We're building a walking exoskeleton for people who've lost the use of their legs through a stroke or a spinal injury. Rehab clinics and research labs will buy it, about 60 a year. The wearer is strapped in and balances on crutches, with a therapist alongside. I want the first units in clinics soon, and what we learn there will surely change the design. It's a premium product, so cost matters less than safety and fit, but we can't sink much money into anything before the first sale.

It has to fit people from 1.55 to 1.90 m tall, up to 100 kg, with hips 340 to 420 mm across. A therapist should reset it for the next patient in five minutes without tools. Hips and knees need powered movement: 80 N m peak at each joint, at least 150 degrees a second, and at least 100 degrees of bend so people can sit down. Nothing behind the wearer's back may be thicker than 140 mm, or they can't use a normal chair. Two people lift it onto its stand, so 30 kg at most. It runs from its own 48 V battery for two hours of training, and no voltage may go above 60 V DC.

Safety is what worries me most. If the power fails or somebody hits stop in mid step, the legs must give way slowly, not drop the wearer. The therapist needs something solid to grab behind the shoulders, good for a 600 N pull, and a hand control with four commands. Labs also want to see how much the wearer does for themselves, so measure the forces where the legs and feet are held. It's used indoors and wiped with a damp cloth.

# The design

**What one step asks for**

The heaviest wearer's leg weighs about 16 kg, centred 0.4 m below the hip, and the robot's own leg adds 8 kg at about 0.53 m. Held straight, 30 degrees forward, they need (16 × 0.4 + 8 × 0.53) × 9.81 × 0.5 = 52 N m. The 80 N m peak covers that.

Wearer and robot can come down on one forefoot: some 128 kg. Less the standing foot and shank bar, which weigh 2.4, that puts about 1,200 N on the leg. Thigh and shank are each about 0.245 of body height, so the joint spacing must run from 380 to 466 mm.

**A frame that reaches round from behind**

The legs run outside the wearer's legs and hang from a unit on the back. A one-piece pelvic frame would be stiffer, but would have to come in several sizes. I use a crossbeam with a sliding bar at each end, and a hip arm that reaches forward from each bar to the hip axis.

Each hip's torque tips the crossbeam and must get up to the shoulder straps. The 3 mm back plate can't carry it alone. Some 350 mm wide, it has I = 350 × 3³ / 12 = 790 mm⁴, and under both hips' 160 N m it would bend about 16 degrees in every 100 mm. Two upright rails, 8 mm thick and 32 mm deep near the foot, have 21,800 mm⁴ each.

**One drive, used four times**

A flat 60 mm motor straight onto a 100:1 strain wave gear is the simplest drive. At the driver's 8 A limit it gives 0.114 N m/A × 8 × 100 × 0.75 = 68 N m, which is too little. A toothed belt from a 40-tooth to a 49-tooth pulley raises the ratio to 122.5, and with 72 % efficiency the joint gets 80 N m. The motor then lies beside the gear, which also makes a flatter drive. Its 3,970 rpm would allow 194 degrees a second; I set 183. Lasting torque is 0.3 × 122.5 × 0.72 = 26 N m.

A crossed roller bearing, 60 × 76 × 8 mm, carries the leg at each output, so the thin gear cup carries only torque. Steel posts end the travel. At the hips the thigh meets them 45 mm along from the axis, so they see 80 / 0.045 = 1.8 kN.

The hip drive sits inboard on its arm. A knee motor up at the hip would lighten the swinging leg, but its belt would have to follow a thigh that changes length by 120 mm. So the knee drive rides on the lower thigh.

**Giving way slowly**

Holding brakes would lock a knee in mid stride and throw the wearer forward. Instead, a relay on each driver board drops when power goes and shorts the motor's phases. The joint yields against its own motor, at an estimated 22 degrees a second under 68 N m. Two contactors in series cut the motor supply. Logic stays alive through a stop, so the joint positions are kept.

**Lengths set by hand**

Round telescoping tubes would need a key against twist, and a friction clamp can slip. Each leg link is a 36 × 12 mm bar in a lidded channel, locked by a hand screw whose tip enters one of a row of holes. Steps are 10 mm in the legs and 8 mm at each hip. The thigh covers 370 to 490 mm, the shank 360 to 510 mm, and the clear hip width 320 to 464 mm. At full length, 67 and 75 mm of bar stay in the channels.

The shank bar is worst loaded beside its slot, where 22 mm of width is left. 1,200 N acts 120 mm inboard, and 144 N m on 22 × 12² / 6 = 528 mm³, less 4 % for the lock holes in the edges, is 283 MPa. Forward bending adds about 77 MPa. 7075-T6 yields near 500, but steps repeat much of this load: 0 to 360 MPa is 180 either way, and the alloy lasts only at about 160. So the thigh and shank bars are 42CrMo4 steel, which yields near 650 and lasts at about 280 either way. The thigh bar is worse off at its load cell's countersunk screws: 1,200 N × 148 mm on about 500 mm³ is 355 MPa. Forward bending and notches there must still be added. Aluminium would have to be 16 mm thick, for 283 × (12 / 16)² + 77 × 12 / 16 = 217 MPa, and the channels and covers 4 mm deeper. The price of steel is weight: 3.4 kg a metre against 1.6, and the hip has to swing it. An 8 mm plate between the thigh's channel and the hip would be no better off than aluminium bars: 1,200 N × 158 mm on 52 × 8² / 6 = 555 mm³ is 342 MPa. It is 12 mm thick there, for 1,200 × 160 / 1,248 = 154 MPa.

**A foot on one post**

Driven ankles would put two more motors where they're hardest to swing, so a torsion spring lifts the toes. A stirrup on both sides of the ankle would need room between the feet. One outer post carries the foot, and it doubles as the ankle's load cell.

The forefoot is 113 mm ahead of the post and 84 mm inboard: 136 and 101 N m, together 169 N m. The post's neck, 23 mm outside and 16 inside, has W = 915 mm³, so 185 MPa in 42CrMo4. The hole for the ankle's axle, higher up, is worse: an estimated 340 MPa against 650, still to be tested. Bought column cells aren't made for such bending, so we machine and gauge this one. Bought shear cells sit behind the four leg cuffs, and flat sensors under heel and forefoot.

**Fitting the back into 140 mm**

The battery is 70 mm deep. Wholly behind the plate, it would push the cover out by 19 mm and use up the whole 140. It passes through a window in the plate instead, and the unit is 121 mm from pad to cover. The price is a battery door on the wearer's side: the pack can't be changed while the robot is worn.

**Sixty a year, and likely to change**

Most structural pieces are milled, turned or laser-cut from aluminium. Most covers, and the cuffs, are printed in nylon powder; the outer thigh shells are printed in resin. None of these needs a mould. The big rear cover is vacuum-formed over a simple tool, which asks for draft. The back pad's foam needs a two-part mould. Motors, gear sets, bearings, servo drivers, battery and contactors are bought.

**Cables, assembly and service**

Two driver boards sit in the back and one in each thigh, so a single bus cable loops over each hip. Keyed M16 plugs part the legs, hip motors and hand control from the back unit. The force sensors' leads that pay out as a link lengthens are tied close to their plugs.

The back unit is built first, with the sliding bars already in its crossbeam. Each drive is built up on its own hip arm or lower thigh. The hip arms are screwed to those bars, and each leg is built downward from there. Twelve screws free the rear cover; its leads have slack for unplugging.

**Check against the brief**

The leg bars, the plates at the hip and the foot plates hold up the release: nobody may walk in it until they have been tested over many steps.

- Heights and hip widths: met by the leg and hip settings. The harness is to be tried on people.
- 100 kg wearer: met on paper, except at the thigh bar's screw holes, where the sum isn't finished. At its shoe-strap slot, an 8 mm foot plate would see an estimated 440 MPa against 500, too close for a plate that every step bends. It is 12 mm thick, for 440 × (8 / 12)² = 196 MPa, or 98 either way against 160. It is still to be tested over many steps, with the bars and the plates at the hip.
- 80 N m and 150 degrees a second: the speed is met on paper, with 183. The torque isn't shown: 80 N m rests on an assumed 72 % efficiency, to be measured; a shortfall needs more current than 8 A. They don't come both at once: near top speed the 48 V leaves little torque. The 52 N m of a limp leg exceeds the lasting 26, so it can't be held out for long.
- 100 degrees of bend: met, with 120 at hip and knee.
- 140 mm behind the back: met, 121 mm.
- 30 kg: met on paper, with 27.6 kg. The pieces add up to 26.8, of which 2.7 is the price of steel bars at this thickness, and the cables add an estimated 0.8.
- Two hours: to be tested. 48 V × 7 Ah = 336 Wh, and at an estimated 120 W, with a reserve, that is 2.3 hours.
- 60 V: met by the pack, at 54.6 V when full. A brake chopper cuts in at 56.3 V. At 60 V its resistor takes 60² / 15 = 240 W, and the drivers must keep their combined braking below that; hard braking of several joints at once is to be tested.
- Slow yielding: to be tested. The joints sink; they don't hold. The speed grows with the load, and must be worked out for 1,200 N on one bent knee.
- 600 N on the handle: met in the handle, at about 60 MPa in its grip, or 100 in its legs if pulled backward, against 240; the plate behind it is to be worked out for that pull, and tested.
- Hand control and force measurement: met, with four buttons, and sensors at cuffs, ankles and soles.
- Five minutes without tools: no tools needed, for six hand screws; the time is to be tested.
- Damp cloth: to be tested. The thigh shells have louvres, so they will never be splashproof, and the driver boards inside need a protective coating. The steel leg bars are only blackened, and must be wiped dry until they get a rustproof plating.
- Sixty a year: the processes suit it. Unit cost isn't worked out, and the two tools are still to be quoted.
- Clinics soon: not shown. Approval as a medical device, with its safety tests, must come first.

design.py (build123d, millimetres) builds the pieces and their assembly, and ends with product, the parts list, where each made piece names the folder of its shop programs. Part 1 of 4:

FILE: design.py
"""Lower limb walking exoskeleton: a back unit and two legs, with driven hips and knees and sprung ankles."""
import functools
import math
from collections import defaultdict
from contextlib import contextmanager

from build123d import *


# ---- Skeleton. The wearer faces -y; the left leg is at +x.
LEFT, RIGHT = 1, -1
SIDE = {LEFT: "left", RIGHT: "right"}
THIGH, SHANK = 400, 380
POSE = {LEFT: (7, 17, 6), RIGHT: (20, 48, 13)}  # hip flexion, knee flexion, toes up
HIP_RANGE, KNEE_RANGE, ANKLE_RANGE = (-30, 120), (0, 120), (-25, 15)
WIDTH_TRAVEL, THIGH_TRAVEL, SHANK_TRAVEL = (-16, 56), (-30, 90), (-20, 130)
HIP_X, KNEE_X = 265, 225  # output faces of the gears
PLATE_Y, PLATE_T = 161, 3  # front of the back plate behind the hip axis
ARM_RISE = 10  # the hip arms climb toward the crossbeam
WALL, SEAM = 2, 0.3  # of the printed covers

# ---- Threads
PITCH = {3: 0.5, 4: 0.7, 5: 0.8, 6: 1, 8: 1.25, 10: 1.5}
TAP_DRILL = {3: 2.5, 4: 3.3, 5: 4.2, 6: 5, 8: 6.8, 10: 8.5}
CLEAR = {3: 3.4, 4: 4.5, 5: 5.5, 6: 6.6, 8: 9, 10: 11}
SINK, CHIP_ROOM = 2.24, 3  # countersunk head in diameters; pitches drilled below a blind thread
PRESS = 0.02  # open holes for m6 dowels are reamed so much under size


def polar(r, angle, centre=(0, 0)):
    return centre[0] + r * math.cos(math.radians(angle)), centre[1] + r * math.sin(math.radians(angle))


def bolt_circle(d, count, first=0, centre=(0, 0)):
    return [polar(d / 2, first + k * 360 / count, centre) for k in range(count)]


def turned(point, angle):
    return (*polar(point[1], angle + 90, polar(point[0], angle)), *point[2:])


def about_x(half):
    return [*half, *((x, -y, *rest) for x, y, *rest in reversed(half) if y)]


def about_y(half):
    return [*half, *((-x, y, *rest) for x, y, *rest in reversed(half) if x)]


def grid(length, width, centre=(0, 0)):
    return [(centre[0] + i * length / 2, centre[1] + j * width / 2) for i, j in ((1, -1), (1, 1), (-1, 1), (-1, -1))]


# ---- The drive, alike at hips and knees: z runs from the output face to the belt, x toward the motor
STOP_PLATE_Z, SEAL_Z, ROLLER_Z = (1, 5), (5, 9), (11, 19)
HOUSING_FACE, SCALLOP_Z, HOUSING_SEAT, HOUSING_FLOOR, HOUSING_TOP = 12.5, 16, 28, 53, 64
CLAMP_RING_Z, CUP_Z, SPLINE_Z, WAVE_Z = (19, 23), (24, 27), 46, (40, 52)
NIP = 0.2  # the clamp ring and the seal ring meet the roller bearing this much before they seat
FLANGE_SEAT, SEAL_RING_TOP = ROLLER_Z[1] - NIP, HOUSING_FACE - NIP
BALL_Z, MOTOR_PLATE_Z, TEETH_Z, PULLEY_TOP, SET_SCREW_Z = (57, 62, 67), (64, 68), (70, 77), 85, 81.5
BARREL_D, LOBES_R, HUB_D, PILOT_D = 76, 42, 26, 20
FLANGE_PROFILE = [(0, -3), (9.5, -3), (9.98, -2.5), (9.98, 0), (32, 0), (32.5, 1), (32.5, 11), (30, 11), (30, 18.3), (29.5, FLANGE_SEAT),
                  (16, FLANGE_SEAT), (16, 23.6), (15.6, 24), (7.99, 24), (7.99, 25.5), (7.5, 26), (0, 26)]
FLANGE_BORE, FLANGE_WELLS, WELL_D, WELL_DEPTH = (15, 21), bolt_circle(46, 6)[1:], 14, 9  # for lightness
HOUSING_OUTSIDE = [(47.5, 12.5), (48, 13), (48, 27.5), (47.5, 28), (37.97, 28), (37.97, 63.2), (37.2, 64), (12.9, 64), (12.9, 67.5), (12.4, 68)]
HOUSING_INSIDE = [(38.4, 12.5), (38, 12.9), (38, 19), (35.5, 19), (35.5, 45), (35, 46), (35, 53), (27, 53), (27, 55), (9.8, 55),
                  (9.5, 55.3), (9.5, 67), (8.5, 67), (8.5, 68)]  # the lip clears the lugs of the shaft's circlip
POCKET_R, POCKET_W, POCKET_FLOOR = 20.5, 11, 57.5  # between the ribs that carry the input bearings
BORE_GROOVE, SHAFT_GROOVE = (20, 55.9, 57), (9.6, 67, 68.1)  # DIN 472 19 x 1 and DIN 471 10 x 1
SEAL_RING_OUTSIDE = [(47.5, 5), (48, 5.5), (48, 11.8), (47.5, SEAL_RING_TOP)]
SEAL_RING_INSIDE = [(36.4, 5), (36, 5.6), (36, 9), (35.3, 9), (35.3, 11), (38.05, 11), (38.05, 12), (38.35, SEAL_RING_TOP)]
CLAMP_RING_D = (32.1, 65)
SHAFT_PROFILE = [(0, 40.2), (4.1, 40.2), (4.49, 40.6), (4.49, 52), (6.25, 52), (6.25, 57), (5.005, 57), (5.005, 67), (4.99, 68.1), (4.99, 84.5), (4.5, 85), (0, 85)]
KEY_Z, KEY_LENGTH, KEY_W, KEY_FLOOR = 46, 8, 3, 2.7  # DIN 6885 3 x 3
FLAT_DEPTH, FLAT_FROM = 0.5, 78
HOUSING_BOLTS, SPLINE_BOLTS, PLATE_BOLTS = bolt_circle(86, 6, 30), bolt_circle(62, 12, 15), bolt_circle(62, 4)
LINK_BOLTS, CLAMP_BOLTS, CUP_BOLTS, CAP_BOLTS = bolt_circle(48, 6, 30), bolt_circle(48, 6), bolt_circle(24, 8), bolt_circle(56, 3, 60)
LINK_DOWEL = [(24, 0)]
BELT_PITCH, BELT_W, BELT_T, PITCH_LINE = 3, 6, 1.2, 0.38  # HTD 3M
MOTOR_TEETH, GEAR_TEETH, GROOVE_W, GROOVE_DEPTH, PULLEY_HUB_D = 40, 49, 1.9, 1.3, 20
GEAR_RATIO = 100
MOTOR_AT, BELT_LENGTH = {"hip": 113.2, "knee": 83.1}, {"hip": 360, "knee": 300}
MOTOR_D, MOTOR_LENGTH, MOTOR_SHAFT, INPUT_D = 60, 38, 8, 10
MOTOR_BOLTS, TENSION_TRAVEL, MOTOR_WINDOW = bolt_circle(52, 3, 60), 4, 66
POSTS = {joint: about_x([(round(at + 27), 28)]) for joint, at in MOTOR_AT.items()}
NOSE_SCREWS = about_x([(-30, 32)])
COVER_SCREWS = {"hip": NOSE_SCREWS + about_x([(70, 29)]), "knee": NOSE_SCREWS}
ARCH_GAP, ARCH_T, ARCH_W, ARCH_SPAN, ARCH_Z = 27, 4, 68, 56, 80  # ribs keep a pressed cover off the pulleys
ROTOR_ROOM = 4.5  # between the hip motor's rotor and the back of its cover
STOP_R, STOP_D, STOP_H, BUFFER_D = 56, 10, 9, 14

# ---- Telescoping members: x runs down the link, z as in the drive
BAR_W, BAR_T, BAR_PLAY, CHANNEL_W, CHANNEL_FROM, MEMBER_T, HEAD_R, LID_T = 36, 12, 0.1, 52, 72, 8, 33, 3
CHANNEL_H, TIP_ROOM = BAR_T + BAR_PLAY, 4
HIP_PLATE_T, HIP_PLATE_TO = 12, 100  # the thigh member is thicker from its head until the channel's walls help it
CHANNEL_TO, TONGUE_ROOT = {"thigh": 240, "shank": 280}, 126  # at full length 67 and 75 of the bars stay in their channels
STOP_PIN_AT, LOCK_AT = {"thigh": 200, "shank": 265}, {"thigh": 188, "shank": 250}
BAR_FROM = {"thigh": 83, "shank": 75}
LID_SCREWS = {"thigh": about_x([(80, 22), (170, 22), (205, 22), (233, 22)]), "shank": about_x([(80, 22), (205, 22), (270, 22)])}
MEMBER_WINDOWS = {"thigh": [(76, 117), (125, 166)], "shank": [(76, 160), (210, 252)]}
LOCK_STEP, WIDTH_STEP, DOG_D, DOG_LENGTH, LOCK_HOLE = 10, 8, 5, 4, (5.1, 5)
KNOB_D, KNOB_H, LOCK_THREAD, LOCK_STEM = 20, 8, 13, {"long": 40, "short": 17}
PELLET_D, PELLET_HOLE, PELLET_LENGTH, PELLET_Z = 2.5, 2.4, 7.5, 4
HORN_ANGLE, HORN_W, HORN_R = 50, 14, 61
COVER_LUGS = about_x([(62, 39.5), (100, 39.5)])
SHANK_LINER_SCREWS, SHANK_COVER_SCREWS, TRANSMITTER_SCREWS = about_x([(100, 22), (232, 22)]), [(175, 0), (235, 0)], [(92, 0), (148, 0)]
THIGH_BOARD_AT = (124, 0)

# ---- Thigh shells: z, inner face, outer face, half depth, inner corner, start of the outer crown
THIGH_ROWS = [(0, 225, 301, 75, 4, 232), (-35, 225, 312, 69, 10, 240), (-75, 225, 320, 63, 22, 255), (-150, 219, 327, 57, 22, 268),
              (-172, 221, 328, 56, 18, 270), (-188, 236, 328, 55, 12, 272), (-205, 244, 328, 53, 6, 274), (-237, 244, 326, 51, 5, 277),
              (-275, 244, 323, 51, 5, 280), (-320, 244, 318, 51, 5, 283)]
CROWN_FLAT, CROWN_FULLNESS = 15, 0.72
THIGH_SEAM = [(218, -20), (235, -48), (256, -77), (273, -112), (284, -155), (290, -210), (295, -251), (304, -292), (324, -316)]
INNER_SHELL_END, HIP_MOUTH_R, SHELL_LEAN = -237, 71, 38
SHELL_SCREWS, SHELL_JOINT_X = about_y([(44, -78), (44, -157)]), 268
SHELL_STRUT = (0, -186)  # takes a knock on the shell to the thigh member
LOUVRES, LOUVRE_TOP, LOUVRE_STEP, LOUVRE_H = 9, -89, 7, 2
HIP_CAP_R, HIP_CAP_X = 51, (288, 331)
THIGH_PORT, THIGH_OUTLET, PORT_WALL = (292, 63, -104), (249, -170), 3
SHANK_PORTS, CELL_LEAD = [(112, 24), (160, 21.5)], (6, 12)
GROMMET_BORE, GROMMET_HOLE = 12, 14  # the sensors' plugs pass through
GRIP_BORE = 3.6  # a split grommet grips the knee's cable where it enters the shank
TIE_W, TIE_T, TIE_BORE = 3.6, 1, {"thigh": 6.8, "shank": 5.6}  # ties hold the leads that pay out, close to their plugs
WING_HALF, EDGE_CLIP, CLIP_WALL, THIGH_TIE = 38, (8, 8), 1.5, (19, 45.5)  # on the thigh lid's wing, from the driver's middle
TIE_EYE, TIE_REACH, SHANK_TIE = (7, 3), 8, (160, 10)  # screwed to the shank lid
TIE_SCREWS = about_x([(SHANK_TIE[0] + TIE_REACH, SHANK_TIE[1])])
SOCKET_FLATS, SOCKET_FLANGE, SOCKET_BACK, SOCKET_NOSE, PLUG_END = 19, 3, -12, 13, 38  # M16 panel connectors, from the flange's face

# ---- Knee, shank and ankle covers
KNEE_R, KNEE_COVER_X, KNEE_CAP_X, KNEE_DISC_X = 67, 230, (283, 317), 205
COLUMN_X, COLUMN_HALF, COLUMN_TOP, COLUMN_SPLIT = (247.5, 314), 47, 175, 251
BULKHEAD, LEAD_LEVEL = 118.5, 58  # shuts the knee drive in at any length of the thigh
COLUMN_BLEND = [(28, 12), (40, 6), (52, 2.2), (64, 0.4), (74, 0)]  # above the knee axis, and how much wider
SHANK_COVER_PROFILE, SHANK_COVER_HALF = [(-69, 277), (-92, 272), (-246, 247), (-286, 245)], 32
ANKLE_R, ANKLE_CAP_H = 36, 26
AXLE_D, BUSH_D, BUSH_LENGTH, BUSH_FLANGE, ANKLE_HUB = 18, 20, 12, (26, 1), 28  # a flanged bush in each end of the hub
PEG_R, PEG_D, STOP_PEG_D, PEG_SLOT, PEG_DEPTH = 27, 6, 10, 11, 22
SPRING_PEG_R, SPRING_PEG_D = 25, 8  # below the axle
ANKLE_CAP_SCREWS = about_x([polar(27, 35, (SHANK, 0))])
SPRING_WIRE, SPRING_R, SPRING_PITCH, SPRING_LEG, SPRING_Z, SPRING_PRELOAD = 4.5, 16.5, 4.7, 17, 14.5, 19
SPRING_PLAY = SPRING_R - (SPRING_WIRE + BUSH_FLANGE[0]) / 2  # the pegs push the coil so far aside, onto the hub
SPRING_KEEPER_Z = 31.5  # a ring in the cap keeps the spring's legs on their pegs

# ---- Foot: x from the middle of the sole, y from the ankle axis
FOOT_X, CELL_X, CELL_D, CELL_LENGTH = 111, 195, 28, 72
BLOCK_R, BLOCK_H, SEAT_H, SEAT_RIM, SEAT_D = 17.5, 32, 10, 6, (38, 32)
AXLE_ROOT, AXLE_BORE, AXLE_THREAD, AXLE_CROSS_HOLE = -7, (10, 42), 12, 10.2  # the load cell's screw passes through the axle
FOOT_T, EAR_GRIP, FOOT_SKIN, INSOLE_T, TREAD_T = 12, 8, 2.5, 2, 3  # the load cell's screws are sunk into the ear
FOOT_TOP = -(BLOCK_H / 2 + CELL_LENGTH + SEAT_H)
HEEL, TOE, FOOT_HALF, EAR_R = 56, -178, 55, 22
EAR = (CELL_X - FOOT_X, 0)
STEM_D, STEM_PLAY, STEM_ROOT, LEAD_IN = 25, 0.04, 0.8, 0.5  # the load cell's stem goes right through the ankle block
STEM_BORE, STEM_THREAD = 16, 22  # it is hollow up to its thread, which ends so far below the ankle axis
NECK_D, NECK_Z, NECK_R = 23, (22, 70), 4  # above the foot plate
GAUGE, GAUGE_Z, GAUGE_WINDOW = (8, 12, 0.3), 56, 6
CELL_PILOT, PILOT_PLAY = (20, 2), 0.2
CELL_BOLTS, CELL_BOLT_THREAD, CELL_BOLT_HOLE = bolt_circle(28, 6, 30), 7.2, 8.4
EAR_BOLTS = [(EAR[0] + x, EAR[1] + y) for x, y in CELL_BOLTS]
SLEEVE_GROOVE = (27, 14, 16.65)
SLEEVE_BORE, SLEEVE_LENGTH = STEM_D + 0.2, CELL_LENGTH - 0.3  # the sleeve carries no load
FOREFOOT, FOREFOOT_R = (0, -113), 46
SOLE_SENSORS, SENSOR_D, SENSOR_T, WIRE_GROOVE, LEAD_BEND = [(0, -8), FOREFOOT], 40, 4, (5, 3), 12
SOLE_LEADS = [[SOLE_SENSORS[0], (78, 34)], [FOREFOOT, (0, -42), (28, -26), (28, 3.5), (80, 31.5)]]
STRAP_SLOT, STRAP_SLOTS, HOOP_SCREWS = (7, 29), about_y([(47, -24)]), about_y([(44, 31)])
HOOP_T = 5

# ---- Cuffs: inner radius, height on the link, face of the member, end of the bracket
CUFF = {"thigh": (80, -262, 253, 246), "shank": (58, -185, 217, 212.5)}
CUFF_X, CUFF_T, CUFF_ARC, CUFF_TAB, CUFF_PAD_T = 125, 7, (-38, 88), 16, 6
CUFF_H, CUFF_RISE = {"thigh": 100, "shank": 90}, {"thigh": 10, "shank": 0}  # the shell, and its middle above the bracket
BRACKET = (48, 52)
CUFF_CELL, CELL_FOOT, CELL_HOLES, CELL_THREAD = (40, 36, 22), 28, (26, 18), 8.6
CUFF_FLOOR, TAB_FLOOR = 7, 4  # what the screws clamp at the load cell and at the loops
LOOP_LENGTH, LOOP_H, LOOP_T, LOOP_BAR, LOOP_SCREWS = 43, 66, 4, 4.5, about_x([(9, 26)])
WEB_T, CUFF_WEB, NARROW_WEB, TRUNK_WEB, BUCKLE_BAR = 2, 50, 25, 20, 4
FOLD_R, EYE, SHOE_WEB_T = 1.5 * WEB_T, 10, 1
HOOK_LENGTH, HOOK_T = 80, 1.5  # hook tape, which closes on the loop face of the cuff straps, the shoe straps and the belt

# ---- Back unit: x across, y above the hip axis
PLATE_CORNERS = about_y([(150, 2, 6), (166, 55, 12), (230, 55, 6), (175, 205, 500), (160, 370, 600), (186, 529, 36), (90, 542, 300)])
EDGE_SCREWS = about_y([(215, 65), (176, 185), (162, 257), (157, 335), (161, 424), (121, 529)])
SOCKET_SCREWS = {"upper": [(164, 491), (170, 478), (163, 465)], "lower": [(197, 111), (205, 101), (197, 91)]}
SPARE_HOLES = about_y([(164, 502), (163, 453)])
HANDLE_D, HANDLE_WALL, HANDLE_R, HANDLE_CROWN, HANDLE_ARC, HANDLE_END, HANDLE_Z = 22, 1.5, 476, (215, 274), (-13, 21), 18, 15
TOP_SCREWS, FOOT_SCREWS, ANCHOR_SCREWS = about_y([(22, 535), (20, 523)]), about_y([(24, 504)]), about_y([(46, 535), (46, 518)])
TOP_HANDLE_T, HANDLE_CHAMFER, ANCHOR_T, ANCHOR_SLOT, RIM_T = 10, 1.5, 3, (71, 530), 5
PAD_CORNERS = about_y([(92, -28, 45), (186, 100, 45), (154, 240, 400), (144, 351, 42)])
PAD_H, PAD_DISH, PAD_POST = 45, 30, 12  # the screws' heads stay below the pressed foam
PAD_SCREWS, PAD_SLOTS, PAD_SLOT = about_y([(36, 80), (36, 141), (15, 261), (15, 291)]), about_y([(121, 144)]), (36, 84)
ANCHOR_X, TRUNK_Y, TRUNK_BAR, WAIST_BAR = 123, 114, 6, 8  # the straps go round bars between slots in the plate
WAIST_Y, WAIST_WEB, WAIST_CHANNEL = 166, 38, 50  # the belt runs above the pad's middle posts
PLATE_WINDOWS = [(-27, 27, 64, 248), (-26, 26, 16, 44), *((way * a, way * b, low, high) for way in (1, -1) for a, b, low, high in (
    (44, 90, 16, 44), (45, 92, 64, 194), (26, 98, 268, 340), (119, 139, 200, 320)))]  # behind the pad
DOOR_HALF, DOOR_H = 107, 25
DOOR_CORNERS = about_y([(DOOR_HALF, 353, 22), (DOOR_HALF, 458, 22), (64, 496, 16)])
LAMP_AT, FINGER_SLOT = (-33, 367), (0, 368)
BATTERY, BATTERY_Y, BATTERY_BACK = (150, 76, 70), 424, 51
SNAP_X, SNAP_T, SNAP_W, SNAP_ROOT = DOOR_HALF - 3.9, 2.5, 24, 18.5
TRAY_T, TRAY_W, TRAY_Y, TRAY_DEPTH = 1.5, 180, (104, 486), 54
TRAY_SCREWS, SOCKET_EARS = about_y([(78, 205), (78, 365), (78, 477)]), about_y([(21, BATTERY_Y)])
BOARD_T, BOARD_R, STANDOFF_H, DRIVER_ROW = 1.6, 2, 8, 17.8
CARRIER, POWER_BOARD, COMPUTER = (84, 72), (170, 92), (86, 54)
# Where the leads leave each plug: x, y, and height above the board. The bus and motor plugs lie flat, and point over the edge.
CARRIER_PLUGS = {"bus": (0, 36, 4), "motor": (-6.5, -36, 2.5), "encoder": (-23.5, -29, 7), "transmitter": (16, 29, 7), "cell": (27, 29, 7)}
POWER_PLUGS = {"battery": (-66, 36, 16), "switch": (-46, 40, 7), "computer": (-22, 40, 7), "stop": (16, 40, 7), "lamp": (33, 40, 7), "dump": (76, -26, 10),
               "left leg": (-56, -39, 10), "left hip": (-22, -39, 10), "right hip": (22, -39, 10), "right leg": (56, -39, 10)}
CONTACTOR, CONTACTORS_AT, CONTACTOR_POLES, POLE_D, FUSE_AT = 30, [(-36, 3), (-2, 3)], [(-9, -9), (9, -9)], 3.5, (-62, 17)
RESISTOR_AT, RESISTOR_FEET, RESISTOR_FOOT, RESISTOR_TAG = (62, 227), [(10.7, 19.85), (-10.7, -19.85)], 3.5, (35, 8)
RESISTOR_SCREWS = [(RESISTOR_AT[0] + x, RESISTOR_AT[1] + y) for x, y in RESISTOR_FEET]
CARRIER_AT, POWER_AT, COMPUTER_AT = about_y([(46, 150)]), (0, 314), (0, 235)
TRAY_BOARDS = [(POWER_BOARD, POWER_AT), (COMPUTER, COMPUTER_AT), *((CARRIER, at) for at in CARRIER_AT)]
COVER_T, LEDGE_H, DOME_H, DOME_HALF, DOME_Y, DOME_DRAFT = 1.8, 16, 70, 128, (84, 514), 6
COVER_CORNERS = about_y([(227, 57.7, 4), (221, 76, 5), (176, 78, 8), (166, 168, 8), (190, 172, 5), (177, 205, 100), (162, 370, 500), (172.5, 435, 5),
                         (140, 445, 8), (140, 510, 8), (181, 512, 4), (160, 535, 25), (90, 544, 300)])
SWITCH_X, COVER_GAP = 40, 1
VENTS = [(x, y) for y in (130, 142, 154, 470) for x in range(-72, 73, 12)]
BEAM_HALF, BEAM_H, BEAM_FLOOR, SLIDER_T, ARM_KEY = 150, 54, 6, 14, 3
BEAM_T = BEAM_FLOOR + SLIDER_T + BAR_PLAY
ARM_Z, ARM_NECK = (42, HOUSING_TOP), 46
ARM_END = PLATE_Y + PLATE_T + BEAM_FLOOR + ARM_KEY
BEAM_Y = round(ARM_END * math.sin(math.radians(ARM_RISE)))
ARM_X, ARM_SCREWS, SLIDER_FROM = HIP_X - sum(ARM_Z) / 2, (-15, 0, 15), 18
BEAM_ROW = 22.5
BEAM_SCREWS, BEAM_LID_SCREWS = (about_x(about_y([(x, BEAM_ROW) for x in row])) for row in ((35,), (15, 80, 142)))
BEAM_PIN_X, BEAM_LOCK_X = 100, 128
SLIDER_GROOVE, SLIDER_WINDOWS = (8, 4.5), [(BEAM_PIN_X - WIDTH_TRAVEL[1] - PEG_D / 2, 80), (156, 190)]

# ---- Pendant: z runs from its back to its face
PENDANT_FLATS, PENDANT_LENGTH, PENDANT_LID, PENDANT_AT = 59, 58, 3, (-487, -17)
PENDANT_SCREWS, BUTTON_SEAT = grid(36, 36), 10.2
BUTTONS = dict(zip(("Blue", "Red", "Yellow", "Green"), bolt_circle(28, 4)))

# ---- Spine rails: x runs up from the crossbeam's middle, y back from the plate
RAIL_FOOT, RAIL_TIP = (100, BEAM_Y), EDGE_SCREWS[5]
RAIL_LENGTH, RAIL_T, RAIL_CHORD = math.dist(RAIL_FOOT, RAIL_TIP), 8, 4
RAIL_TAPER, RAIL_BOLTS, RAIL_SCREWS = ((65, 32), (480, 12)), (-BEAM_ROW, BEAM_ROW), (70, 190, 300)
RAIL_BOLT_THREAD, RAIL_SCREW_THREAD = 10.5, 8.5
RAIL_WINDOWS = [(92, 118), (146, 174), (206, 234), (256, 286), (312, 346)]


def board_holes(size, centre=(0, 0)):
    """One in each corner, and two more in a long board."""
    return grid(size[0] - 8, size[1] - 8, centre) + grid(0, size[1] - 8, centre)[:2] * (size[0] > 100)


def on_rails(*places):
    """Points so far up each rail, in the back plate's frame."""
    return about_y([tuple(a + (b - a) * up / RAIL_LENGTH for a, b in zip(RAIL_FOOT, RAIL_TIP)) for up in places])


def wound_to(side):
    """Where the ankle spring's wire enters its coil from the stop peg and leaves it for the fixed one, in degrees from the rear toward the knee."""
    moving, fixed = (math.degrees(math.acos((SPRING_R - SPRING_PLAY + SPRING_WIRE / 2 + d / 2) / r)) for d, r in ((STOP_PEG_D, PEG_R), (SPRING_PEG_D, SPRING_PEG_R)))
    return -POSE[side][2] - moving, -3 * 360 - 90 + fixed


def pulley_r(teeth):
    return teeth * BELT_PITCH / math.tau - PITCH_LINE


def pulley_profile(teeth, bore):
    """Outside and bore. The two pulleys have their flanges on opposite sides of the belt."""
    r, (low, high), hub = pulley_r(teeth), TEETH_Z, PULLEY_HUB_D / 2
    rim = [(r + 2, low - 1), (r + 2, low), (r, low), (r, high), (hub, high)] if teeth == MOTOR_TEETH else [
        (r, low), (r, high), (r + 2, high), (r + 2, high + 1), (hub, high + 1)]
    foot = rim[0][1]
    return [*rim, (hub, PULLEY_TOP - 0.5), (hub - 0.5, PULLEY_TOP)], [(bore / 2 + 0.4, foot), (bore / 2, foot + 0.4), (bore / 2, PULLEY_TOP)]


def lock_profile(stem):
    return [(0, -DOG_LENGTH), (2, -DOG_LENGTH), (DOG_D / 2, 0.5 - DOG_LENGTH), (DOG_D / 2, 0), (3.3, 0), (4, 0.7), (4, stem),
            (KNOB_D / 2 - 1, stem), (KNOB_D / 2, stem + 1), (KNOB_D / 2, stem + KNOB_H - 1), (KNOB_D / 2 - 1, stem + KNOB_H), (0, stem + KNOB_H)]


def stop_angles(joint):
    """Where the two end stops stand, from the motor's direction on the left hip and from mid-travel on a knee."""
    half = CHANNEL_W / 2 if joint == "hip" else HORN_W / 2
    beyond = math.degrees(math.asin((half + BUFFER_D / 2) / STOP_R))
    if joint == "hip":
        return 90 + ARM_RISE + HIP_RANGE[0] - beyond, 90 + ARM_RISE + HIP_RANGE[1] + beyond
    return -(KNEE_RANGE[1] / 2 + HORN_ANGLE + beyond), KNEE_RANGE[1] / 2 + HORN_ANGLE + beyond


def lock_places(at, travel, step):
    return [at - move for move in range(travel[0], travel[1] + 1, step)]


def arm_point(back, up, *r):
    """A point behind and above the hip axis, in the left hip drive's frame."""
    return turned((back, -up, *r), ARM_RISE)


# ---- Sketches. A wheel is (x, y, r); a line passes it on the right if r is positive.
def tangents(wheels):
    """Start, end and heading of each straight run from wheel to wheel."""
    runs = []
    for a, b in zip(wheels, wheels[1:]):
        heading = math.degrees(math.atan2(b[1] - a[1], b[0] - a[0]) - math.asin(max(-1, min(1, (b[2] - a[2]) / math.dist(a[:2], b[:2])))))
        runs.append((polar(a[2], heading - 90, a), polar(b[2], heading - 90, b), heading))
    return runs


def wrap(before, after, r):
    return (after - before) % 360 if r > 0 else -((before - after) % 360)


def track(wheels, closed=True, inset=0):
    """Lines and arcs along the wheels, moved left by inset."""
    wheels = [(x, y, r - inset) for x, y, r in wheels]
    runs, edges = tangents(wheels + wheels[:1] * closed), []
    for k, (start, end, heading) in enumerate(runs):
        r = wheels[k][2]
        if abs(r) > 1e-6 and (k or closed):
            _, last, before = runs[k - 1]
            edges.append(Edge.make_three_point_arc(last, polar(r, before - 90 + wrap(before, heading, r) / 2, wheels[k]), start))
        if math.dist(start, end) > 1e-5:
            edges.append(Edge.make_line(start, end))
    return edges


def rounds(corners):
    """The wheels that round the corners (x, y, radius) of a polygon."""
    wheels = []
    for k, (x, y, *radius) in enumerate(corners):
        before, after = corners[k - 1], corners[(k + 1) % len(corners)]
        heading = math.degrees(math.atan2(y - before[1], x - before[0]))
        turn = (math.degrees(math.atan2(after[1] - y, after[0] - x)) - heading + 180) % 360 - 180
        r = math.copysign(radius[0] if radius else 0, turn)
        wheel = (*polar(r / math.cos(math.radians(turn / 2)), heading + 90 + turn / 2, (x, y)), r)
        if all(math.dist(wheel, other) > 1e-6 for other in wheels):
            wheels.append(wheel)
    return wheels


def around(wheels, inset=0):
    return Face(Wire(track(wheels, True, inset)))


def outline(corners, inset=0):
    return around(rounds(corners), inset)


def oblong(length, width, r=0, centre=(0, 0)):
    return outline([(*corner, r) for corner in grid(length, width, centre)])


def between(x0, x1, y0, y1, r=0):
    return oblong(abs(x1 - x0), abs(y1 - y0), r, ((x0 + x1) / 2, (y0 + y1) / 2))


def slot(a, b, width):
    return around([(*a, width / 2), (*b, width / 2)])


def discs(points, d):
    return [Face(Wire.make_circle(d / 2, Plane((*point, 0)))) for point in points]


def disc(d, centre=(0, 0)):
    return discs([centre], d)[0]


def hexagon(flats):
    return outline(bolt_circle(flats / math.cos(math.pi / 6), 6))


def ribbon(wheels, thickness):
    """Edge view of a strap or sheet whose middle follows the wheels."""
    left, right = (track(wheels, False, way * thickness / 2) for way in (1, -1))
    return Face(Wire([*left, Edge.make_line(left[-1] @ 1, right[-1] @ 1), *right[::-1], Edge.make_line(right[0] @ 0, left[0] @ 0)]))


def sewn_eye(bar, toward, lap):
    """The wheels of a strap's end that goes round the bar, and lies on the run toward the next wheel for the length of the lap."""
    heading, lie = tangents([bar, toward])[0][2], 1.02 * WEB_T - bar[2]
    tail = [turned(wheel, heading) for wheel in ((EYE + lap, lie, 0), (EYE, lie + 4, -4))]
    return [*((bar[0] + x, bar[1] + y, radius) for x, y, radius in tail), bar]


def crease(angle, skew=0):
    return angle, FOLD_R, skew


def fold_shift(angle, radius, skew):
    """How far a strap moves along a slanting fold as it goes round it."""
    return math.radians(abs(angle)) * radius * math.tan(math.radians(skew))


def draped(wheels, head=(), tail=()):
    """Frame, length and following fold (angle, radius, skew) of each flat stretch of a strap.
    It follows the wheels; head and tail are further lengths and folds, in turn."""
    runs, steps, frames = tangents(wheels), [*head], [Location()]
    for k, (start, end, heading) in enumerate(runs):
        if k:
            steps.append((wrap(runs[k - 1][2], heading, wheels[k][2]), abs(wheels[k][2]), 0))
        steps.append(math.dist(start, end))
    steps += [*tail, (0, 0, 0)]
    for length, (angle, radius, skew) in zip(steps[::2], steps[1::2]):
        rise = math.copysign(radius, angle)
        frames.append(frames[-1] * Pos(length, 0) * Rot(Z=-skew) * Pos(0, fold_shift(angle, radius, skew), rise) * Rot(Y=-angle) * Pos(Z=-rise) * Rot(Z=skew))
    start, _, heading = runs[0]
    first = Plane((*start, 0), x_dir=(*polar(1, heading), 0), z_dir=(*polar(1, heading + 90), 0)).location * frames[len(head) // 2].inverse()
    return [(first * frame, length, fold) for frame, length, fold in zip(frames, steps[::2], steps[1::2])]


# ---- Features, for use inside BuildPart. Levels are measured along the plane's normal.
def pad(sketch, start, end, plane=Plane.XY, mode=Mode.ADD):
    faces = sketch if isinstance(sketch, list) else [sketch]
    return extrude([plane.offset(start) * face for face in faces], amount=end - start, dir=plane.z_dir, mode=mode)


def cut(sketch, start, end, plane=Plane.XY):
    pad(sketch, start, end, plane, Mode.SUBTRACT)


def keep(sketch, start, end, plane=Plane.XY):
    pad(sketch, start, end, plane, Mode.INTERSECT)


def spin(profile, plane=Plane.XY, mode=Mode.ADD):
    """Revolves corners (r, level, radius) about the plane's normal."""
    revolve(plane * (Plane.XZ * outline(profile)), Axis(plane.origin, plane.z_dir), mode=mode)


def tapped(points, size, face, depth, plane=Plane.XY):
    """Blind threads, with the tap drill's room below them; depth has the sign of their direction."""
    cut(discs(points, size), face, face + depth, plane)
    cut(discs(points, TAP_DRILL[size]), face, face + depth + math.copysign(CHIP_ROOM * PITCH[size], depth), plane)


def countersunk(points, size, face, back):
    top, r = SINK * size / 2, CLEAR[size] / 2
    for point in points:
        spin([(0, face), (top, face), (r, face + math.copysign(top - r, back - face)), (r, back), (0, back)], Plane((*point, 0)), Mode.SUBTRACT)


def wells(points, foot, seat, mouth, skin, plane=Plane.XY):
    """Hollow posts for M3 screws, from a cover's skin down to what it stands on."""
    for post in pad(discs(points, 9.4), foot, mouth, plane, Mode.PRIVATE).solids():
        add(post & skin)
    cut(discs(points, 6.4), seat, mouth, plane)
    cut(discs(points, CLEAR[3]), foot, seat, plane)


def arches(pulleys, skin):
    """A rib across a cover on each side of each pulley's hub. It bridges the belt, and bears on the motor plate when the cover is pressed."""
    foot = MOTOR_PLATE_Z[1] + SEAM
    arch = between(-ARCH_W / 2, ARCH_W / 2, foot, 95) - between(-ARCH_SPAN / 2, ARCH_SPAN / 2, 0, ARCH_Z, 3)
    for at in pulleys:
        for x in (at - ARCH_GAP / 2 - ARCH_T, at + ARCH_GAP / 2):
            add(pad(arch, x, x + ARCH_T, ALONG_X, Mode.PRIVATE) & skin)


def handed(part, side, about):
    """The left piece as it is, or its mirror image for the right."""
    with BuildPart() as piece:
        add(part)
        if side == RIGHT:
            mirror(about=about, mode=Mode.REPLACE)
    return piece.part


ALONG_X, ALONG_Y = Plane.YZ, Plane.XZ  # sketches in (y, z) with levels in x; in (x, z) with levels in -y


# ---- Drive
def lobed_ring():
    with BuildSketch(mode=Mode.PRIVATE) as ring:
        Circle(LOBES_R)
        add(discs(HOUSING_BOLTS, 11))
        fillet(ring.vertices().filter_by(lambda v: abs(math.hypot(v.X, v.Y) - LOBES_R) < 0.01 and abs(v.Y) > 1), 6)
    return ring.sketch.face()


def housing_pockets():
    with BuildSketch(mode=Mode.PRIVATE) as pockets:
        for middle in range(45, 360, 90):
            SlotArc(Edge.make_three_point_arc(*(polar(POCKET_R, middle + angle) for angle in (-24, 0, 24))), POCKET_W)
    return list(pockets.sketch.faces())


def make_gear_housing():
    with BuildPart() as housing:
        spin(HOUSING_OUTSIDE + HOUSING_INSIDE[::-1])
        cut(disc(100) - lobed_ring(), SCALLOP_Z, HOUSING_SEAT)
        cut(housing_pockets(), POCKET_FLOOR, HOUSING_TOP)
        cut(disc(BORE_GROOVE[0]), *BORE_GROOVE[1:])
        cut(discs(HOUSING_BOLTS, CLEAR[4]), HOUSING_FACE, HOUSING_SEAT)
        tapped(SPLINE_BOLTS, 3, HOUSING_FLOOR, 6.5)
        tapped(PLATE_BOLTS, 4, HOUSING_TOP, -7.1)
    return housing.part


def make_output_flange():
    with BuildPart() as flange:
        spin(FLANGE_PROFILE)
        cut(disc(FLANGE_BORE[0]), FLANGE_PROFILE[0][1], FLANGE_BORE[1])
        cut(discs(FLANGE_WELLS, WELL_D), 0, WELL_DEPTH)
        tapped(LINK_BOLTS, 5, 0, 10)
        cut(discs(LINK_DOWEL, 4), 0, 6)
        tapped(CLAMP_BOLTS, 3, FLANGE_SEAT, -6)
        tapped(CUP_BOLTS, 5, CUP_Z[0], -10.5)
    return flange.part


def make_seal_ring():
    with BuildPart() as ring:
        spin(SEAL_RING_OUTSIDE + SEAL_RING_INSIDE[::-1])
        cut(disc(100) - lobed_ring(), SEAL_Z[0], HOUSING_FACE)
        cut(discs(HOUSING_BOLTS, CLEAR[4]), SEAL_Z[0], HOUSING_FACE)
    return ring.part


def make_clamp_ring():
    with BuildPart() as ring:
        pad(disc(CLAMP_RING_D[1]), *CLAMP_RING_Z)
        cut(disc(CLAMP_RING_D[0]), *CLAMP_RING_Z)
        countersunk(CLAMP_BOLTS, 3, *CLAMP_RING_Z[::-1])
    return ring.part


def key_sketch():
    return slot((0, KEY_Z - (KEY_LENGTH - KEY_W) / 2), (0, KEY_Z + (KEY_LENGTH - KEY_W) / 2), KEY_W)


def make_input_shaft():
    with BuildPart() as shaft:
        spin(SHAFT_PROFILE)
        cut(disc(12) - disc(SHAFT_GROOVE[0]), *SHAFT_GROOVE[1:])
        cut(key_sketch(), KEY_FLOOR, 6, ALONG_X)
        cut(between(INPUT_D / 2 - FLAT_DEPTH, 6, -5, 5), FLAT_FROM, PULLEY_TOP)
        tapped([(0, 0)], 3, SHAFT_PROFILE[0][1], 6.5)
    return shaft.part


def make_pulley(teeth, bore):
    outside, inside = pulley_profile(teeth, bore)
    root = pulley_r(teeth) - GROOVE_DEPTH + GROOVE_W / 2
    with BuildPart() as pulley:
        spin(outside + inside[::-1])
        cut([slot(a, b, GROOVE_W) for a, b in zip(bolt_circle(2 * root, teeth), bolt_circle(2 * root + 2, teeth))], *TEETH_Z)
        cut(disc(3, (0, SET_SCREW_Z)), 0, PULLEY_HUB_D, ALONG_X)
    return pulley.part


def make_motor_pulley():
    return make_pulley(MOTOR_TEETH, MOTOR_SHAFT)


def make_gear_pulley():
    return make_pulley(GEAR_TEETH, INPUT_D)


def make_motor_plate(joint):
    at = MOTOR_AT[joint]

    def slide(x, y, width):
        return slot((at + x - TENSION_TRAVEL / 2, y), (at + x + TENSION_TRAVEL / 2, y), width)

    with BuildPart() as plate:
        pad(outline(about_x([(POSTS[joint][0][0] + 6, 34, 6), (40, 34, 20), (10, 38, 20), (-37, 38, 6)])), *MOTOR_PLATE_Z)
        cut([disc(HUB_D), slide(0, 0, 22.3), *(slide(x, y, CLEAR[4]) for x, y in MOTOR_BOLTS)], *MOTOR_PLATE_Z)
        cut(discs(PLATE_BOLTS + POSTS[joint], CLEAR[4]) + discs(COVER_SCREWS[joint], 3) + discs(bolt_circle(54, 4, 45), 18), *MOTOR_PLATE_Z)
        if joint == "hip":
            cut(between(42, 77, -21, 21, 8), *MOTOR_PLATE_Z)
    return plate.part


def stop_places(joint):
    return [polar(STOP_R, angle) for angle in stop_angles(joint)]


def stop_plate(joint, rim):
    with BuildPart() as plate:
        pad(rim, *STOP_PLATE_Z)
        cut([disc(66.5), *discs(stop_places(joint), CLEAR[6])], *STOP_PLATE_Z)
        countersunk(HOUSING_BOLTS, 4, *STOP_PLATE_Z)
    return plate.part


def make_hip_stop_plate(side):
    with BuildSketch() as rim:
        Circle(51)
        for angle in stop_angles("hip"):
            add(around([(0, 0, 36), (*polar(STOP_R, angle), 8)]))
    return handed(stop_plate("hip", rim.sketch.face()), side, Plane.XZ)


def make_knee_stop_plate():
    """Its rim is the bright ring of the knee, and ends just past each stop."""
    edge = stop_angles("knee")[1] - 8
    with BuildSketch() as rim:
        Circle(KNEE_R - WALL - 0.5)
        Polygon((0, 0), *(polar(150, edge * k / 2) for k in range(-2, 3)), align=None, mode=Mode.SUBTRACT)
        Circle(51)
        fillet(rim.vertices().filter_by(lambda v: abs(v.Y) > 1), 2)
    return stop_plate("knee", rim.sketch.face())


def make_end_stop():
    with BuildPart() as stop:
        pad(disc(STOP_D), 0, STOP_H)
        chamfer(stop.edges().filter_by(GeomType.CIRCLE).sort_by(Axis.Z)[-1], 0.5)
        cut(disc(6), 0, STOP_H)
    return stop.part


# ---- Pelvis
def stop_slot(pin, travel, width=14):
    return between(pin - travel[1] - PEG_D / 2, pin - travel[0] + PEG_D / 2, -width / 2, width / 2, width / 2)


def beam_rail_holes():
    return [(x, y - BEAM_Y) for x, y in on_rails(*RAIL_BOLTS)]


def make_crossbeam():
    with BuildPart() as beam:
        pad(oblong(2 * BEAM_HALF, BEAM_H, 3), 0, BEAM_T)
        cut(oblong(2 * BEAM_HALF, BAR_W + BAR_PLAY), BEAM_FLOOR, BEAM_T)
        cut([oblong(76, 24, 8, centre) for centre in about_y([(46, 0)])] + discs(about_y([(BEAM_PIN_X, 0)]), PEG_D - PRESS), 0, BEAM_FLOOR)
        cut(discs(beam_rail_holes(), CLEAR[4]), 0, BEAM_T)
        tapped(BEAM_SCREWS, 5, 0, 10)
        tapped(BEAM_LID_SCREWS, 5, BEAM_T, -10.5)
        cut(discs(about_y([(BEAM_LOCK_X, BEAM_FLOOR + SLIDER_T / 2)]), 8), 0, BEAM_H, ALONG_Y)
    return beam.part


def make_crossbeam_lid():
    with BuildPart() as lid:
        pad(oblong(2 * BEAM_HALF, BEAM_H + 1, 3), 0, LID_T)
        cut(discs(BEAM_LID_SCREWS, CLEAR[5]) + discs(beam_rail_holes(), CLEAR[4]) + [oblong(62, 22, 8, centre) for centre in about_y([(36, 0), (104, 0)])], 0, LID_T)
    return lid.part


def make_spine_rail():
    """Carries one hip's torque from the crossbeam up to the harness. Its tip is a post for the rear cover."""
    (x0, y0), (x1, y1), seat, post = *RAIL_TAPER, BEAM_T + LID_T, LEDGE_H + COVER_GAP

    def window_end(x):
        half = (y0 + (y1 - y0) * (x - x0) / (x1 - x0)) / 2
        return x, half, half - RAIL_CHORD

    with BuildPart() as rail:
        pad(outline([(-29, seat), (33, seat, 8), (52, 0, 4), (RAIL_LENGTH + 5, 0), (RAIL_LENGTH + 5, post), (RAIL_LENGTH - 8, post), (x1, y1, 8),
                     (x0, y0, 30), (26, 48, 20), (-29, 38, 3)]), -RAIL_T / 2, RAIL_T / 2)
        cut([around([window_end(a), window_end(b)]) for a, b in RAIL_WINDOWS], -RAIL_T / 2, RAIL_T / 2)
        tapped([(x, 0) for x in RAIL_BOLTS], 4, -seat, -RAIL_BOLT_THREAD, ALONG_Y)
        tapped([(x, 0) for x in RAIL_SCREWS], 4, 0, -RAIL_SCREW_THREAD, ALONG_Y)
        cut(disc(4, (RAIL_LENGTH, 0)), 0, -post, ALONG_Y)
    return rail.part


def arm_key():
    return oblong(ARM_Z[1] - ARM_Z[0] + BAR_PLAY, 70, 6, (ARM_X, 0))


def slider_groove():
    return stop_slot(BEAM_PIN_X, WIDTH_TRAVEL, SLIDER_GROOVE[0])

def make_hip_slider():
    """A bar with a round head; the hip arm's end is keyed into the head. It carries the hip's torque, and has no window
    beside the lock holes that leave the crossbeam."""
    half = BAR_W / 2
    with BuildPart() as slider:
        with BuildSketch() as plan:
            add(between(SLIDER_FROM, ARM_X, -half, half, 3))
            add(disc(BEAM_H, (ARM_X, 0)))
            fillet(plan.vertices().filter_by_position(Axis.X, ARM_X - 28, ARM_X - 10), 6)
        extrude(amount=SLIDER_T)
        cut(arm_key(), 0, ARM_KEY)
        cut(slider_groove(), 0, SLIDER_GROOVE[1])
        cut([between(a, b, -7, 7, 7) for a, b in SLIDER_WINDOWS] + discs([(ARM_X, y) for y in ARM_SCREWS], CLEAR[6]), 0, SLIDER_T)
        lock_holes(lock_places(BEAM_LOCK_X, WIDTH_TRAVEL, WIDTH_STEP), SLIDER_T / 2)
    return slider.part


def lock_holes(places, level):
    """A row in each edge, so that the bar serves on either side."""
    for way in (1, -1):
        cut(discs([(x, level) for x in places], LOCK_HOLE[0]), way * BAR_W / 2, way * (BAR_W / 2 - LOCK_HOLE[1]), ALONG_Y)


ARM_END_PLANE = Plane((*arm_point(ARM_END, BEAM_Y), sum(ARM_Z) / 2), x_dir=(0, 0, 1), z_dir=(*polar(1, ARM_RISE), 0))


def arm_groove():
    return slot((MOTOR_AT["hip"] + 25, 0), (157, 0), 10)


def make_hip_arm(side):
    low, high = BEAM_Y - ARM_NECK / 2, BEAM_Y + ARM_NECK / 2
    with BuildPart() as arm:
        pad(outline([(-42, -42, 42), (118, -42, 30), arm_point(152, high, 20), arm_point(ARM_END, high, 1), arm_point(ARM_END, low, 1),
                     arm_point(149, low, 8), (147, 42, 16), (-42, 42, 42)]), *ARM_Z)
        pad(lobed_ring(), HOUSING_SEAT, ARM_Z[0])
        cut([disc(BARREL_D), disc(MOTOR_WINDOW, (MOTOR_AT["hip"], 0)), between(47, 75, -33, 33, 8)], HOUSING_SEAT, ARM_Z[1])
        cut(arm_groove(), ARM_Z[1] - 9, ARM_Z[1])
        tapped(HOUSING_BOLTS, 4, HOUSING_SEAT, 9.5)
        tapped(POSTS["hip"], 4, ARM_Z[1], -7.5)
        tapped(POSTS["hip"], 3, ARM_Z[0], 5)
        tapped([(0, y) for y in ARM_SCREWS], 6, 0, -11, ARM_END_PLANE)
    return handed(arm.part, side, Plane.XZ)


# ---- Thigh and shank members
def upper_member(link, plan):
    """A head that bolts to the output flange, and a channel for the lower member."""
    back = -(HIP_PLATE_T if link == "thigh" else MEMBER_T)
    with BuildPart() as member:
        pad(plan, back, 0)
        if link == "thigh":
            end = CHANNEL_TO[link] + 1
            cut(outline([(HIP_PLATE_TO, back - 1), (end, back - 1), (end, -MEMBER_T), (HIP_PLATE_TO, -MEMBER_T, 3)]), -CHANNEL_W, CHANNEL_W, ALONG_Y)
        pad([between(CHANNEL_FROM, CHANNEL_TO[link], way * (BAR_W + BAR_PLAY) / 2, way * CHANNEL_W / 2) for way in (1, -1)], 0, CHANNEL_H)
        cut([disc(PILOT_D), disc(PEG_D - PRESS, (STOP_PIN_AT[link], 0)), *(between(a, b, -14, 14, 8) for a, b in MEMBER_WINDOWS[link])], back, 0)
        cut(discs(LINK_BOLTS, CLEAR[5]) + discs(LINK_DOWEL, 4.1) + discs(CAP_BOLTS, 3), back, 0)
        tapped(LID_SCREWS[link], 4, CHANNEL_H, -8.5)
        cut(disc(8, (LOCK_AT[link], BAR_T / 2)), -CHANNEL_W, CHANNEL_W, ALONG_Y)
    return member.part


def member_plan(link, horns):
    with BuildSketch() as plan:
        Circle(HEAD_R)
        add(between(0, CHANNEL_TO[link], -CHANNEL_W / 2, CHANNEL_W / 2))
        for angle in horns:
            add(Rot(Z=angle) * between(0, HORN_R, -HORN_W / 2, HORN_W / 2, 3))
        fillet(plan.vertices().filter_by(lambda v: math.hypot(v.X, v.Y) < 50 and abs(v.Y) > 1), 5.5)
    return plan.sketch.face()


def make_upper_thigh_member():
    return upper_member("thigh", member_plan("thigh", []))


def cell_place(link):
    """How far from the knee the cuff's load cell stands on its member."""
    return THIGH + CUFF[link][1] if link == "thigh" else -CUFF[link][1]


def cell_screws(link):
    return grid(*CELL_HOLES, (cell_place(link), 0))


def make_upper_shank_member():
    with BuildPart() as member:
        add(upper_member("shank", member_plan("shank", [HORN_ANGLE, -HORN_ANGLE])))
        countersunk(cell_screws("shank"), 5, 0, -MEMBER_T)
        tapped(SHANK_LINER_SCREWS, 3, -MEMBER_T, 6)
    return member.part


def make_lower_thigh_member():
    """Carries the knee drive; its tongue slides in the upper member."""
    low, high, half = HOUSING_SEAT, HOUSING_SEAT + BAR_T, BAR_W / 2
    with BuildPart() as member:
        pad(outline(about_x([(THIGH - BAR_FROM["thigh"], half, 4), (TONGUE_ROOT, half, 6), (TONGUE_ROOT - 16, 44, 12), (45, 44, 30), (20, 48, 30), (-48, 48, 48)])), low, high)
        cut([disc(BARREL_D), disc(MOTOR_WINDOW, (MOTOR_AT["knee"], 0))], low, high)
        cut(Pos(THIGH, 0) * Rot(Z=180) * stop_slot(STOP_PIN_AT["thigh"], THIGH_TRAVEL, 8), low, high)
        cut(discs(HOUSING_BOLTS + POSTS["knee"], 4) + discs(COVER_LUGS, CLEAR[3]), low, high)
        countersunk(cell_screws("thigh"), 5, high, low)
        lock_holes([THIGH - x for x in lock_places(LOCK_AT["thigh"], THIGH_TRAVEL, LOCK_STEP)], low + BAR_T / 2)
    return member.part


def tip_groove():
    """Lets the bar pass under the screws in the lid."""
    return slot((BAR_FROM["shank"] - 5, 0), (STOP_PIN_AT["shank"] - SHANK_TRAVEL[1] + 5, 0), 12)


def make_lower_shank_member():
    """A bar with the ankle's eye and hub. The ends of the curved slot are the ankle's stops."""
    spare = math.degrees((PEG_SLOT - STOP_PEG_D) / 2 / PEG_R)
    with BuildPart() as member:
        with BuildSketch() as plan:
            add(between(BAR_FROM["shank"], SHANK, -BAR_W / 2, BAR_W / 2, 4))
            add(disc(2 * ANKLE_R, (SHANK, 0)))
            fillet(plan.vertices().filter_by_position(Axis.X, SHANK - ANKLE_R, SHANK - 10), 20)
            for way in (1, -1):
                arc = [polar(PEG_R, way * (90 - angle), (SHANK, 0)) for angle in (ANKLE_RANGE[0] + spare, 0, ANKLE_RANGE[1] - spare)]
                SlotArc(Edge.make_three_point_arc(*arc), PEG_SLOT, mode=Mode.SUBTRACT)
        extrude(amount=BAR_T)
        pad(disc(BUSH_FLANGE[0], (SHANK, 0)), BAR_T, ANKLE_HUB)
        cut([stop_slot(STOP_PIN_AT["shank"], SHANK_TRAVEL), slot((303, 0), (343, 0), 14)], 0, BAR_T)
        cut([disc(BUSH_D, (SHANK, 0)), disc(SPRING_PEG_D - PRESS, (SHANK + SPRING_PEG_R, 0))], 0, ANKLE_HUB)
        cut(tip_groove(), BAR_T - TIP_ROOM, BAR_T)
        tapped(ANKLE_CAP_SCREWS, 3, BAR_T, -6)
        lock_holes(lock_places(LOCK_AT["shank"], SHANK_TRAVEL, LOCK_STEP), BAR_T / 2)
    return member.part


def make_thigh_lid():
    """Closes the channel; its wings carry the knee's driver, and its fork passes the load cell when the thigh is short."""
    half, end, fork = CHANNEL_W / 2 + 1, CHANNEL_TO["thigh"], CELL_FOOT / 2 + 0.5
    cell = THIGH + THIGH_TRAVEL[0] - cell_place("thigh") - CUFF_CELL[0] / 2
    with BuildPart() as lid:
        pad(outline(about_x([(end, half, 3), (176, half, 4), (168, WING_HALF, 4), (80, WING_HALF, 4), (CHANNEL_FROM, half, 4)])), 0, LID_T)
        cut([*discs(LID_SCREWS["thigh"], CLEAR[4]), *discs(board_holes(CARRIER, THIGH_BOARD_AT), 4.2), between(94, 154, -28, 28, 8)], 0, LID_T)
        cut(between(cell - 1, end + 5, -fork, fork, 2), 0, LID_T)
    return lid.part


def make_shank_lid():
    half = CHANNEL_W / 2 + 1
    with BuildPart() as lid:
        pad(between(CHANNEL_FROM + 2, CHANNEL_TO["shank"], -half, half, 3), 0, LID_T)
        cut([*discs(LID_SCREWS["shank"], CLEAR[4]), *discs(SHANK_COVER_SCREWS + TRANSMITTER_SCREWS + TIE_SCREWS, 3)], 0, LID_T)
        cut([between(100, 140, -13, 13, 6), between(184, 226, -13, 13, 6)], 0, LID_T)
    return lid.part


def make_lock_screw(kind):
    """Its dog enters a hole in the bar's edge, and its shoulder presses the bar against the far wall. A nylon pellet keeps it from walking out."""
    with BuildPart() as screw:
        spin(lock_profile(LOCK_STEM[kind]))
        cut(disc(9) - disc(6.2), LOCK_THREAD, LOCK_THREAD + 2.65)
        cut(disc(PELLET_HOLE, (0, PELLET_Z)), -5, 5, ALONG_X)
    return screw.part


# ---- Ankle and foot
BLOCK_FACE = KNEE_X - BUSH_FLANGE[1] - CELL_X
AXLE_END = BLOCK_FACE + ANKLE_HUB + 2 * BUSH_FLANGE[1] + 0.1
AXLE_R, AXLE_SEAT_R = AXLE_D / 2 - 0.01, AXLE_D / 2 + 0.015  # it runs in the bushes, slips into the load cell, and is pressed into the block
AXLE_PROFILE = [(0, AXLE_ROOT), (8.3, AXLE_ROOT), (AXLE_R, AXLE_ROOT + 0.7), (AXLE_R, STEM_D / 2), (AXLE_SEAT_R, STEM_D / 2 + 0.5),
                (AXLE_SEAT_R, BLOCK_FACE - 0.5), (AXLE_R, BLOCK_FACE), (AXLE_R, AXLE_END - 0.8), (8.6, AXLE_END), (0, AXLE_END)]
STEM_R, STEM_AXLE, STEM_TOP, CELL_PILOT_R = (STEM_D - STEM_PLAY) / 2, -FOOT_TOP, BLOCK_H / 2 - FOOT_TOP, (CELL_PILOT[0] - PILOT_PLAY) / 2
CELL_STEM = [(STEM_R - LEAD_IN, STEM_TOP), (STEM_R, STEM_TOP - LEAD_IN), (STEM_R, SEAT_H, STEM_ROOT), (SEAT_D[1] / 2, SEAT_H), (SEAT_D[0] / 2, SEAT_RIM)]
CELL_BASE = [(CELL_PILOT_R - LEAD_IN, -CELL_PILOT[1]), (CELL_PILOT_R, LEAD_IN - CELL_PILOT[1]), (CELL_PILOT_R, 0), (SEAT_D[0] / 2, 0)]
SLEEVE_INSIDE = [(SLEEVE_BORE / 2 + STEM_ROOT, 0), (SLEEVE_BORE / 2, STEM_ROOT), (SLEEVE_BORE / 2, SLEEVE_LENGTH)]


def make_ankle_block(side):
    """A socket for the load cell's stem. Its ear holds the stop peg, which takes 5 kN when the wearer rolls onto the forefoot."""
    top, ear, back = BLOCK_H / 2, PEG_R + 7, BLOCK_FACE - PEG_DEPTH
    with BuildPart() as block:
        pad(around([(0, 0, BLOCK_R), (BLOCK_FACE - 2, -12, 2), (BLOCK_FACE - 2, ear, 2), (back + 2, ear, 2), (back - 6.5, 24.5, -6.5)]), -top, top)
        spin([(0, -top), (STEM_D / 2 + LEAD_IN, -top), (STEM_D / 2, LEAD_IN - top), (STEM_D / 2, top), (0, top)], mode=Mode.SUBTRACT)
        cut(disc(STOP_PEG_D - PRESS, (PEG_R, 0)), 0, BLOCK_FACE, ALONG_X)
        cut(disc(AXLE_D), 0, BLOCK_FACE, ALONG_X)
    return handed(block.part, side, Plane.YZ)


def make_ankle_axle():
    with BuildPart() as axle:
        spin(AXLE_PROFILE)
        cut(disc(AXLE_BORE[0]), AXLE_ROOT, AXLE_BORE[1])
        tapped([(0, 0)], 8, AXLE_END, -AXLE_THREAD)
        cut(disc(TAP_DRILL[8]), AXLE_BORE[1], AXLE_END)
        cut(disc(AXLE_CROSS_HOLE), -AXLE_D, AXLE_D, ALONG_X)
    return axle.part


def spring_path(side):
    first, last = wound_to(side)
    coil = Edge.make_helix(SPRING_PITCH, SPRING_PITCH * (first - last) / 360, SPRING_R, (0, 0, SPRING_Z), lefthand=side == LEFT).rotate(Axis.Z, side * first)
    moving, fixed = (Vector(*polar(SPRING_LEG, side * (angle - 90))) for angle in (first, last))
    return [Edge.make_line(coil @ 0 - moving, coil @ 0), coil, Edge.make_line(coil @ 1, coil @ 1 + fixed)]


def make_ankle_spring(side):
    """Lifts the toes with 4.2 N m when the foot is level; it winds tighter as they go down, by 0.22 N m a degree."""
    path = spring_path(side)
    with BuildPart() as spring:
        for run in path:
            sweep(Plane(run @ 0, z_dir=((run % 0).X, (run % 0).Y, 0)) * disc(SPRING_WIRE), run, is_frenet=True)
    return spring.part


def make_ankle_cell():
    """A bending cell: a hollow steel post, in one with its seat on the foot plate. The axle enters its stem, and the gauge on its neck reads the ankle's moment."""
    with BuildPart() as cell:
        spin([(0, -CELL_PILOT[1]), *CELL_BASE, *CELL_STEM[::-1], (0, STEM_TOP)])
        revolve(Plane.XZ * slot(*((NECK_D / 2 + NECK_R, z) for z in NECK_Z), 2 * NECK_R), Axis.Z, mode=Mode.SUBTRACT)
        cut(disc(STEM_BORE), -CELL_PILOT[1], STEM_AXLE - STEM_THREAD)
        cut(disc(10), STEM_AXLE - STEM_THREAD, STEM_AXLE)
        countersunk([(0, 0)], 10, STEM_TOP, STEM_AXLE)
        cut(disc(AXLE_D, (0, STEM_AXLE)), AXLE_ROOT, STEM_D, ALONG_X)
        cut(discs(CELL_BOLTS, 5), 0, CELL_BOLT_THREAD)
        cut(discs(CELL_BOLTS, TAP_DRILL[5]), 0, CELL_BOLT_HOLE)
    return cell.part


def make_cell_sleeve():
    """Covers the gauge. The lead is soldered on through the window at the rear, and potted there."""
    floor, low, high = SLEEVE_GROOVE
    with BuildPart() as sleeve:
        spin([(CELL_D / 2, 0), (CELL_D / 2, SLEEVE_LENGTH), *SLEEVE_INSIDE[::-1]])
        cut(disc(CELL_D + 1) - disc(floor), low, high)
        cut(disc(GAUGE_WINDOW, (0, GAUGE_Z - SEAT_H)), 0, -CELL_D, ALONG_Y)
    return sleeve.part


def sole_wheels():
    """From the heel's inner corner round the toe to the heel's outer corner."""
    edge = [(FOOT_HALF - 110, -98, 110), (FOOT_HALF + 56, -58, -60), (FOOT_HALF - 20, -32, 20), (FOOT_HALF - 4, HEEL - 4, 4)]
    return [*((-x, y, r) for x, y, r in reversed(edge)), (0, TOE + 46, 46), *edge]


def strap_slots():
    return [oblong(*STRAP_SLOT, STRAP_SLOT[0] / 2, centre) for centre in STRAP_SLOTS]


def wire_grooves():
    """The forefoot's lead passes round the heel's sensor."""
    return [ribbon(rounds([first, *((*corner, LEAD_BEND) for corner in corners), last]), WIRE_GROOVE[0]) for first, *corners, last in SOLE_LEADS]


def foot_pockets():
    """Under the left plate. A rim, a middle rib and the root of the ear stay full."""
    flank = [(6, -50), (6, -88), (24, -98), (24, -132), (43, -132), (47, -100), (44, -50)]
    pockets = [flank, [(-x, y) for x, y in flank[::-1]], about_y([(19, -170), (42, -137)]), about_y([(34, 20), (34, 49)]),
               [(-38, -44), (-7, -44), (-7, -32), (-24, -23), (-24, 15), (-38, 15)]]
    return [outline([(x, y, 4.5) for x, y in corners]) for corners in pockets]


def make_foot_plate(side):
    *front, _, heel = sole_wheels()
    with BuildPart() as plate:
        pad(around([*front[:-1], (FOOT_HALF + 24, -64, -24), (*EAR, EAR_R), (FOOT_HALF + 12, 46, -12), heel]), -FOOT_T, 0)
        cut(strap_slots() + discs(HOOP_SCREWS, 4), -FOOT_T, 0)
        cut(discs(SOLE_SENSORS, SENSOR_D + 0.4), -SENSOR_T, 0)
        for groove in wire_grooves():
            cut(groove, -WIRE_GROOVE[1], 0)
        cut(foot_pockets(), -FOOT_T, -FOOT_SKIN)
        cut(disc(CELL_PILOT[0], EAR), -CELL_PILOT[1] - PILOT_PLAY, 0)
        cut(discs(EAR_BOLTS, 12), -FOOT_T, -EAR_GRIP)
        countersunk(EAR_BOLTS, 5, -EAR_GRIP, 0)
    return handed(plate.part, side, Plane.YZ)
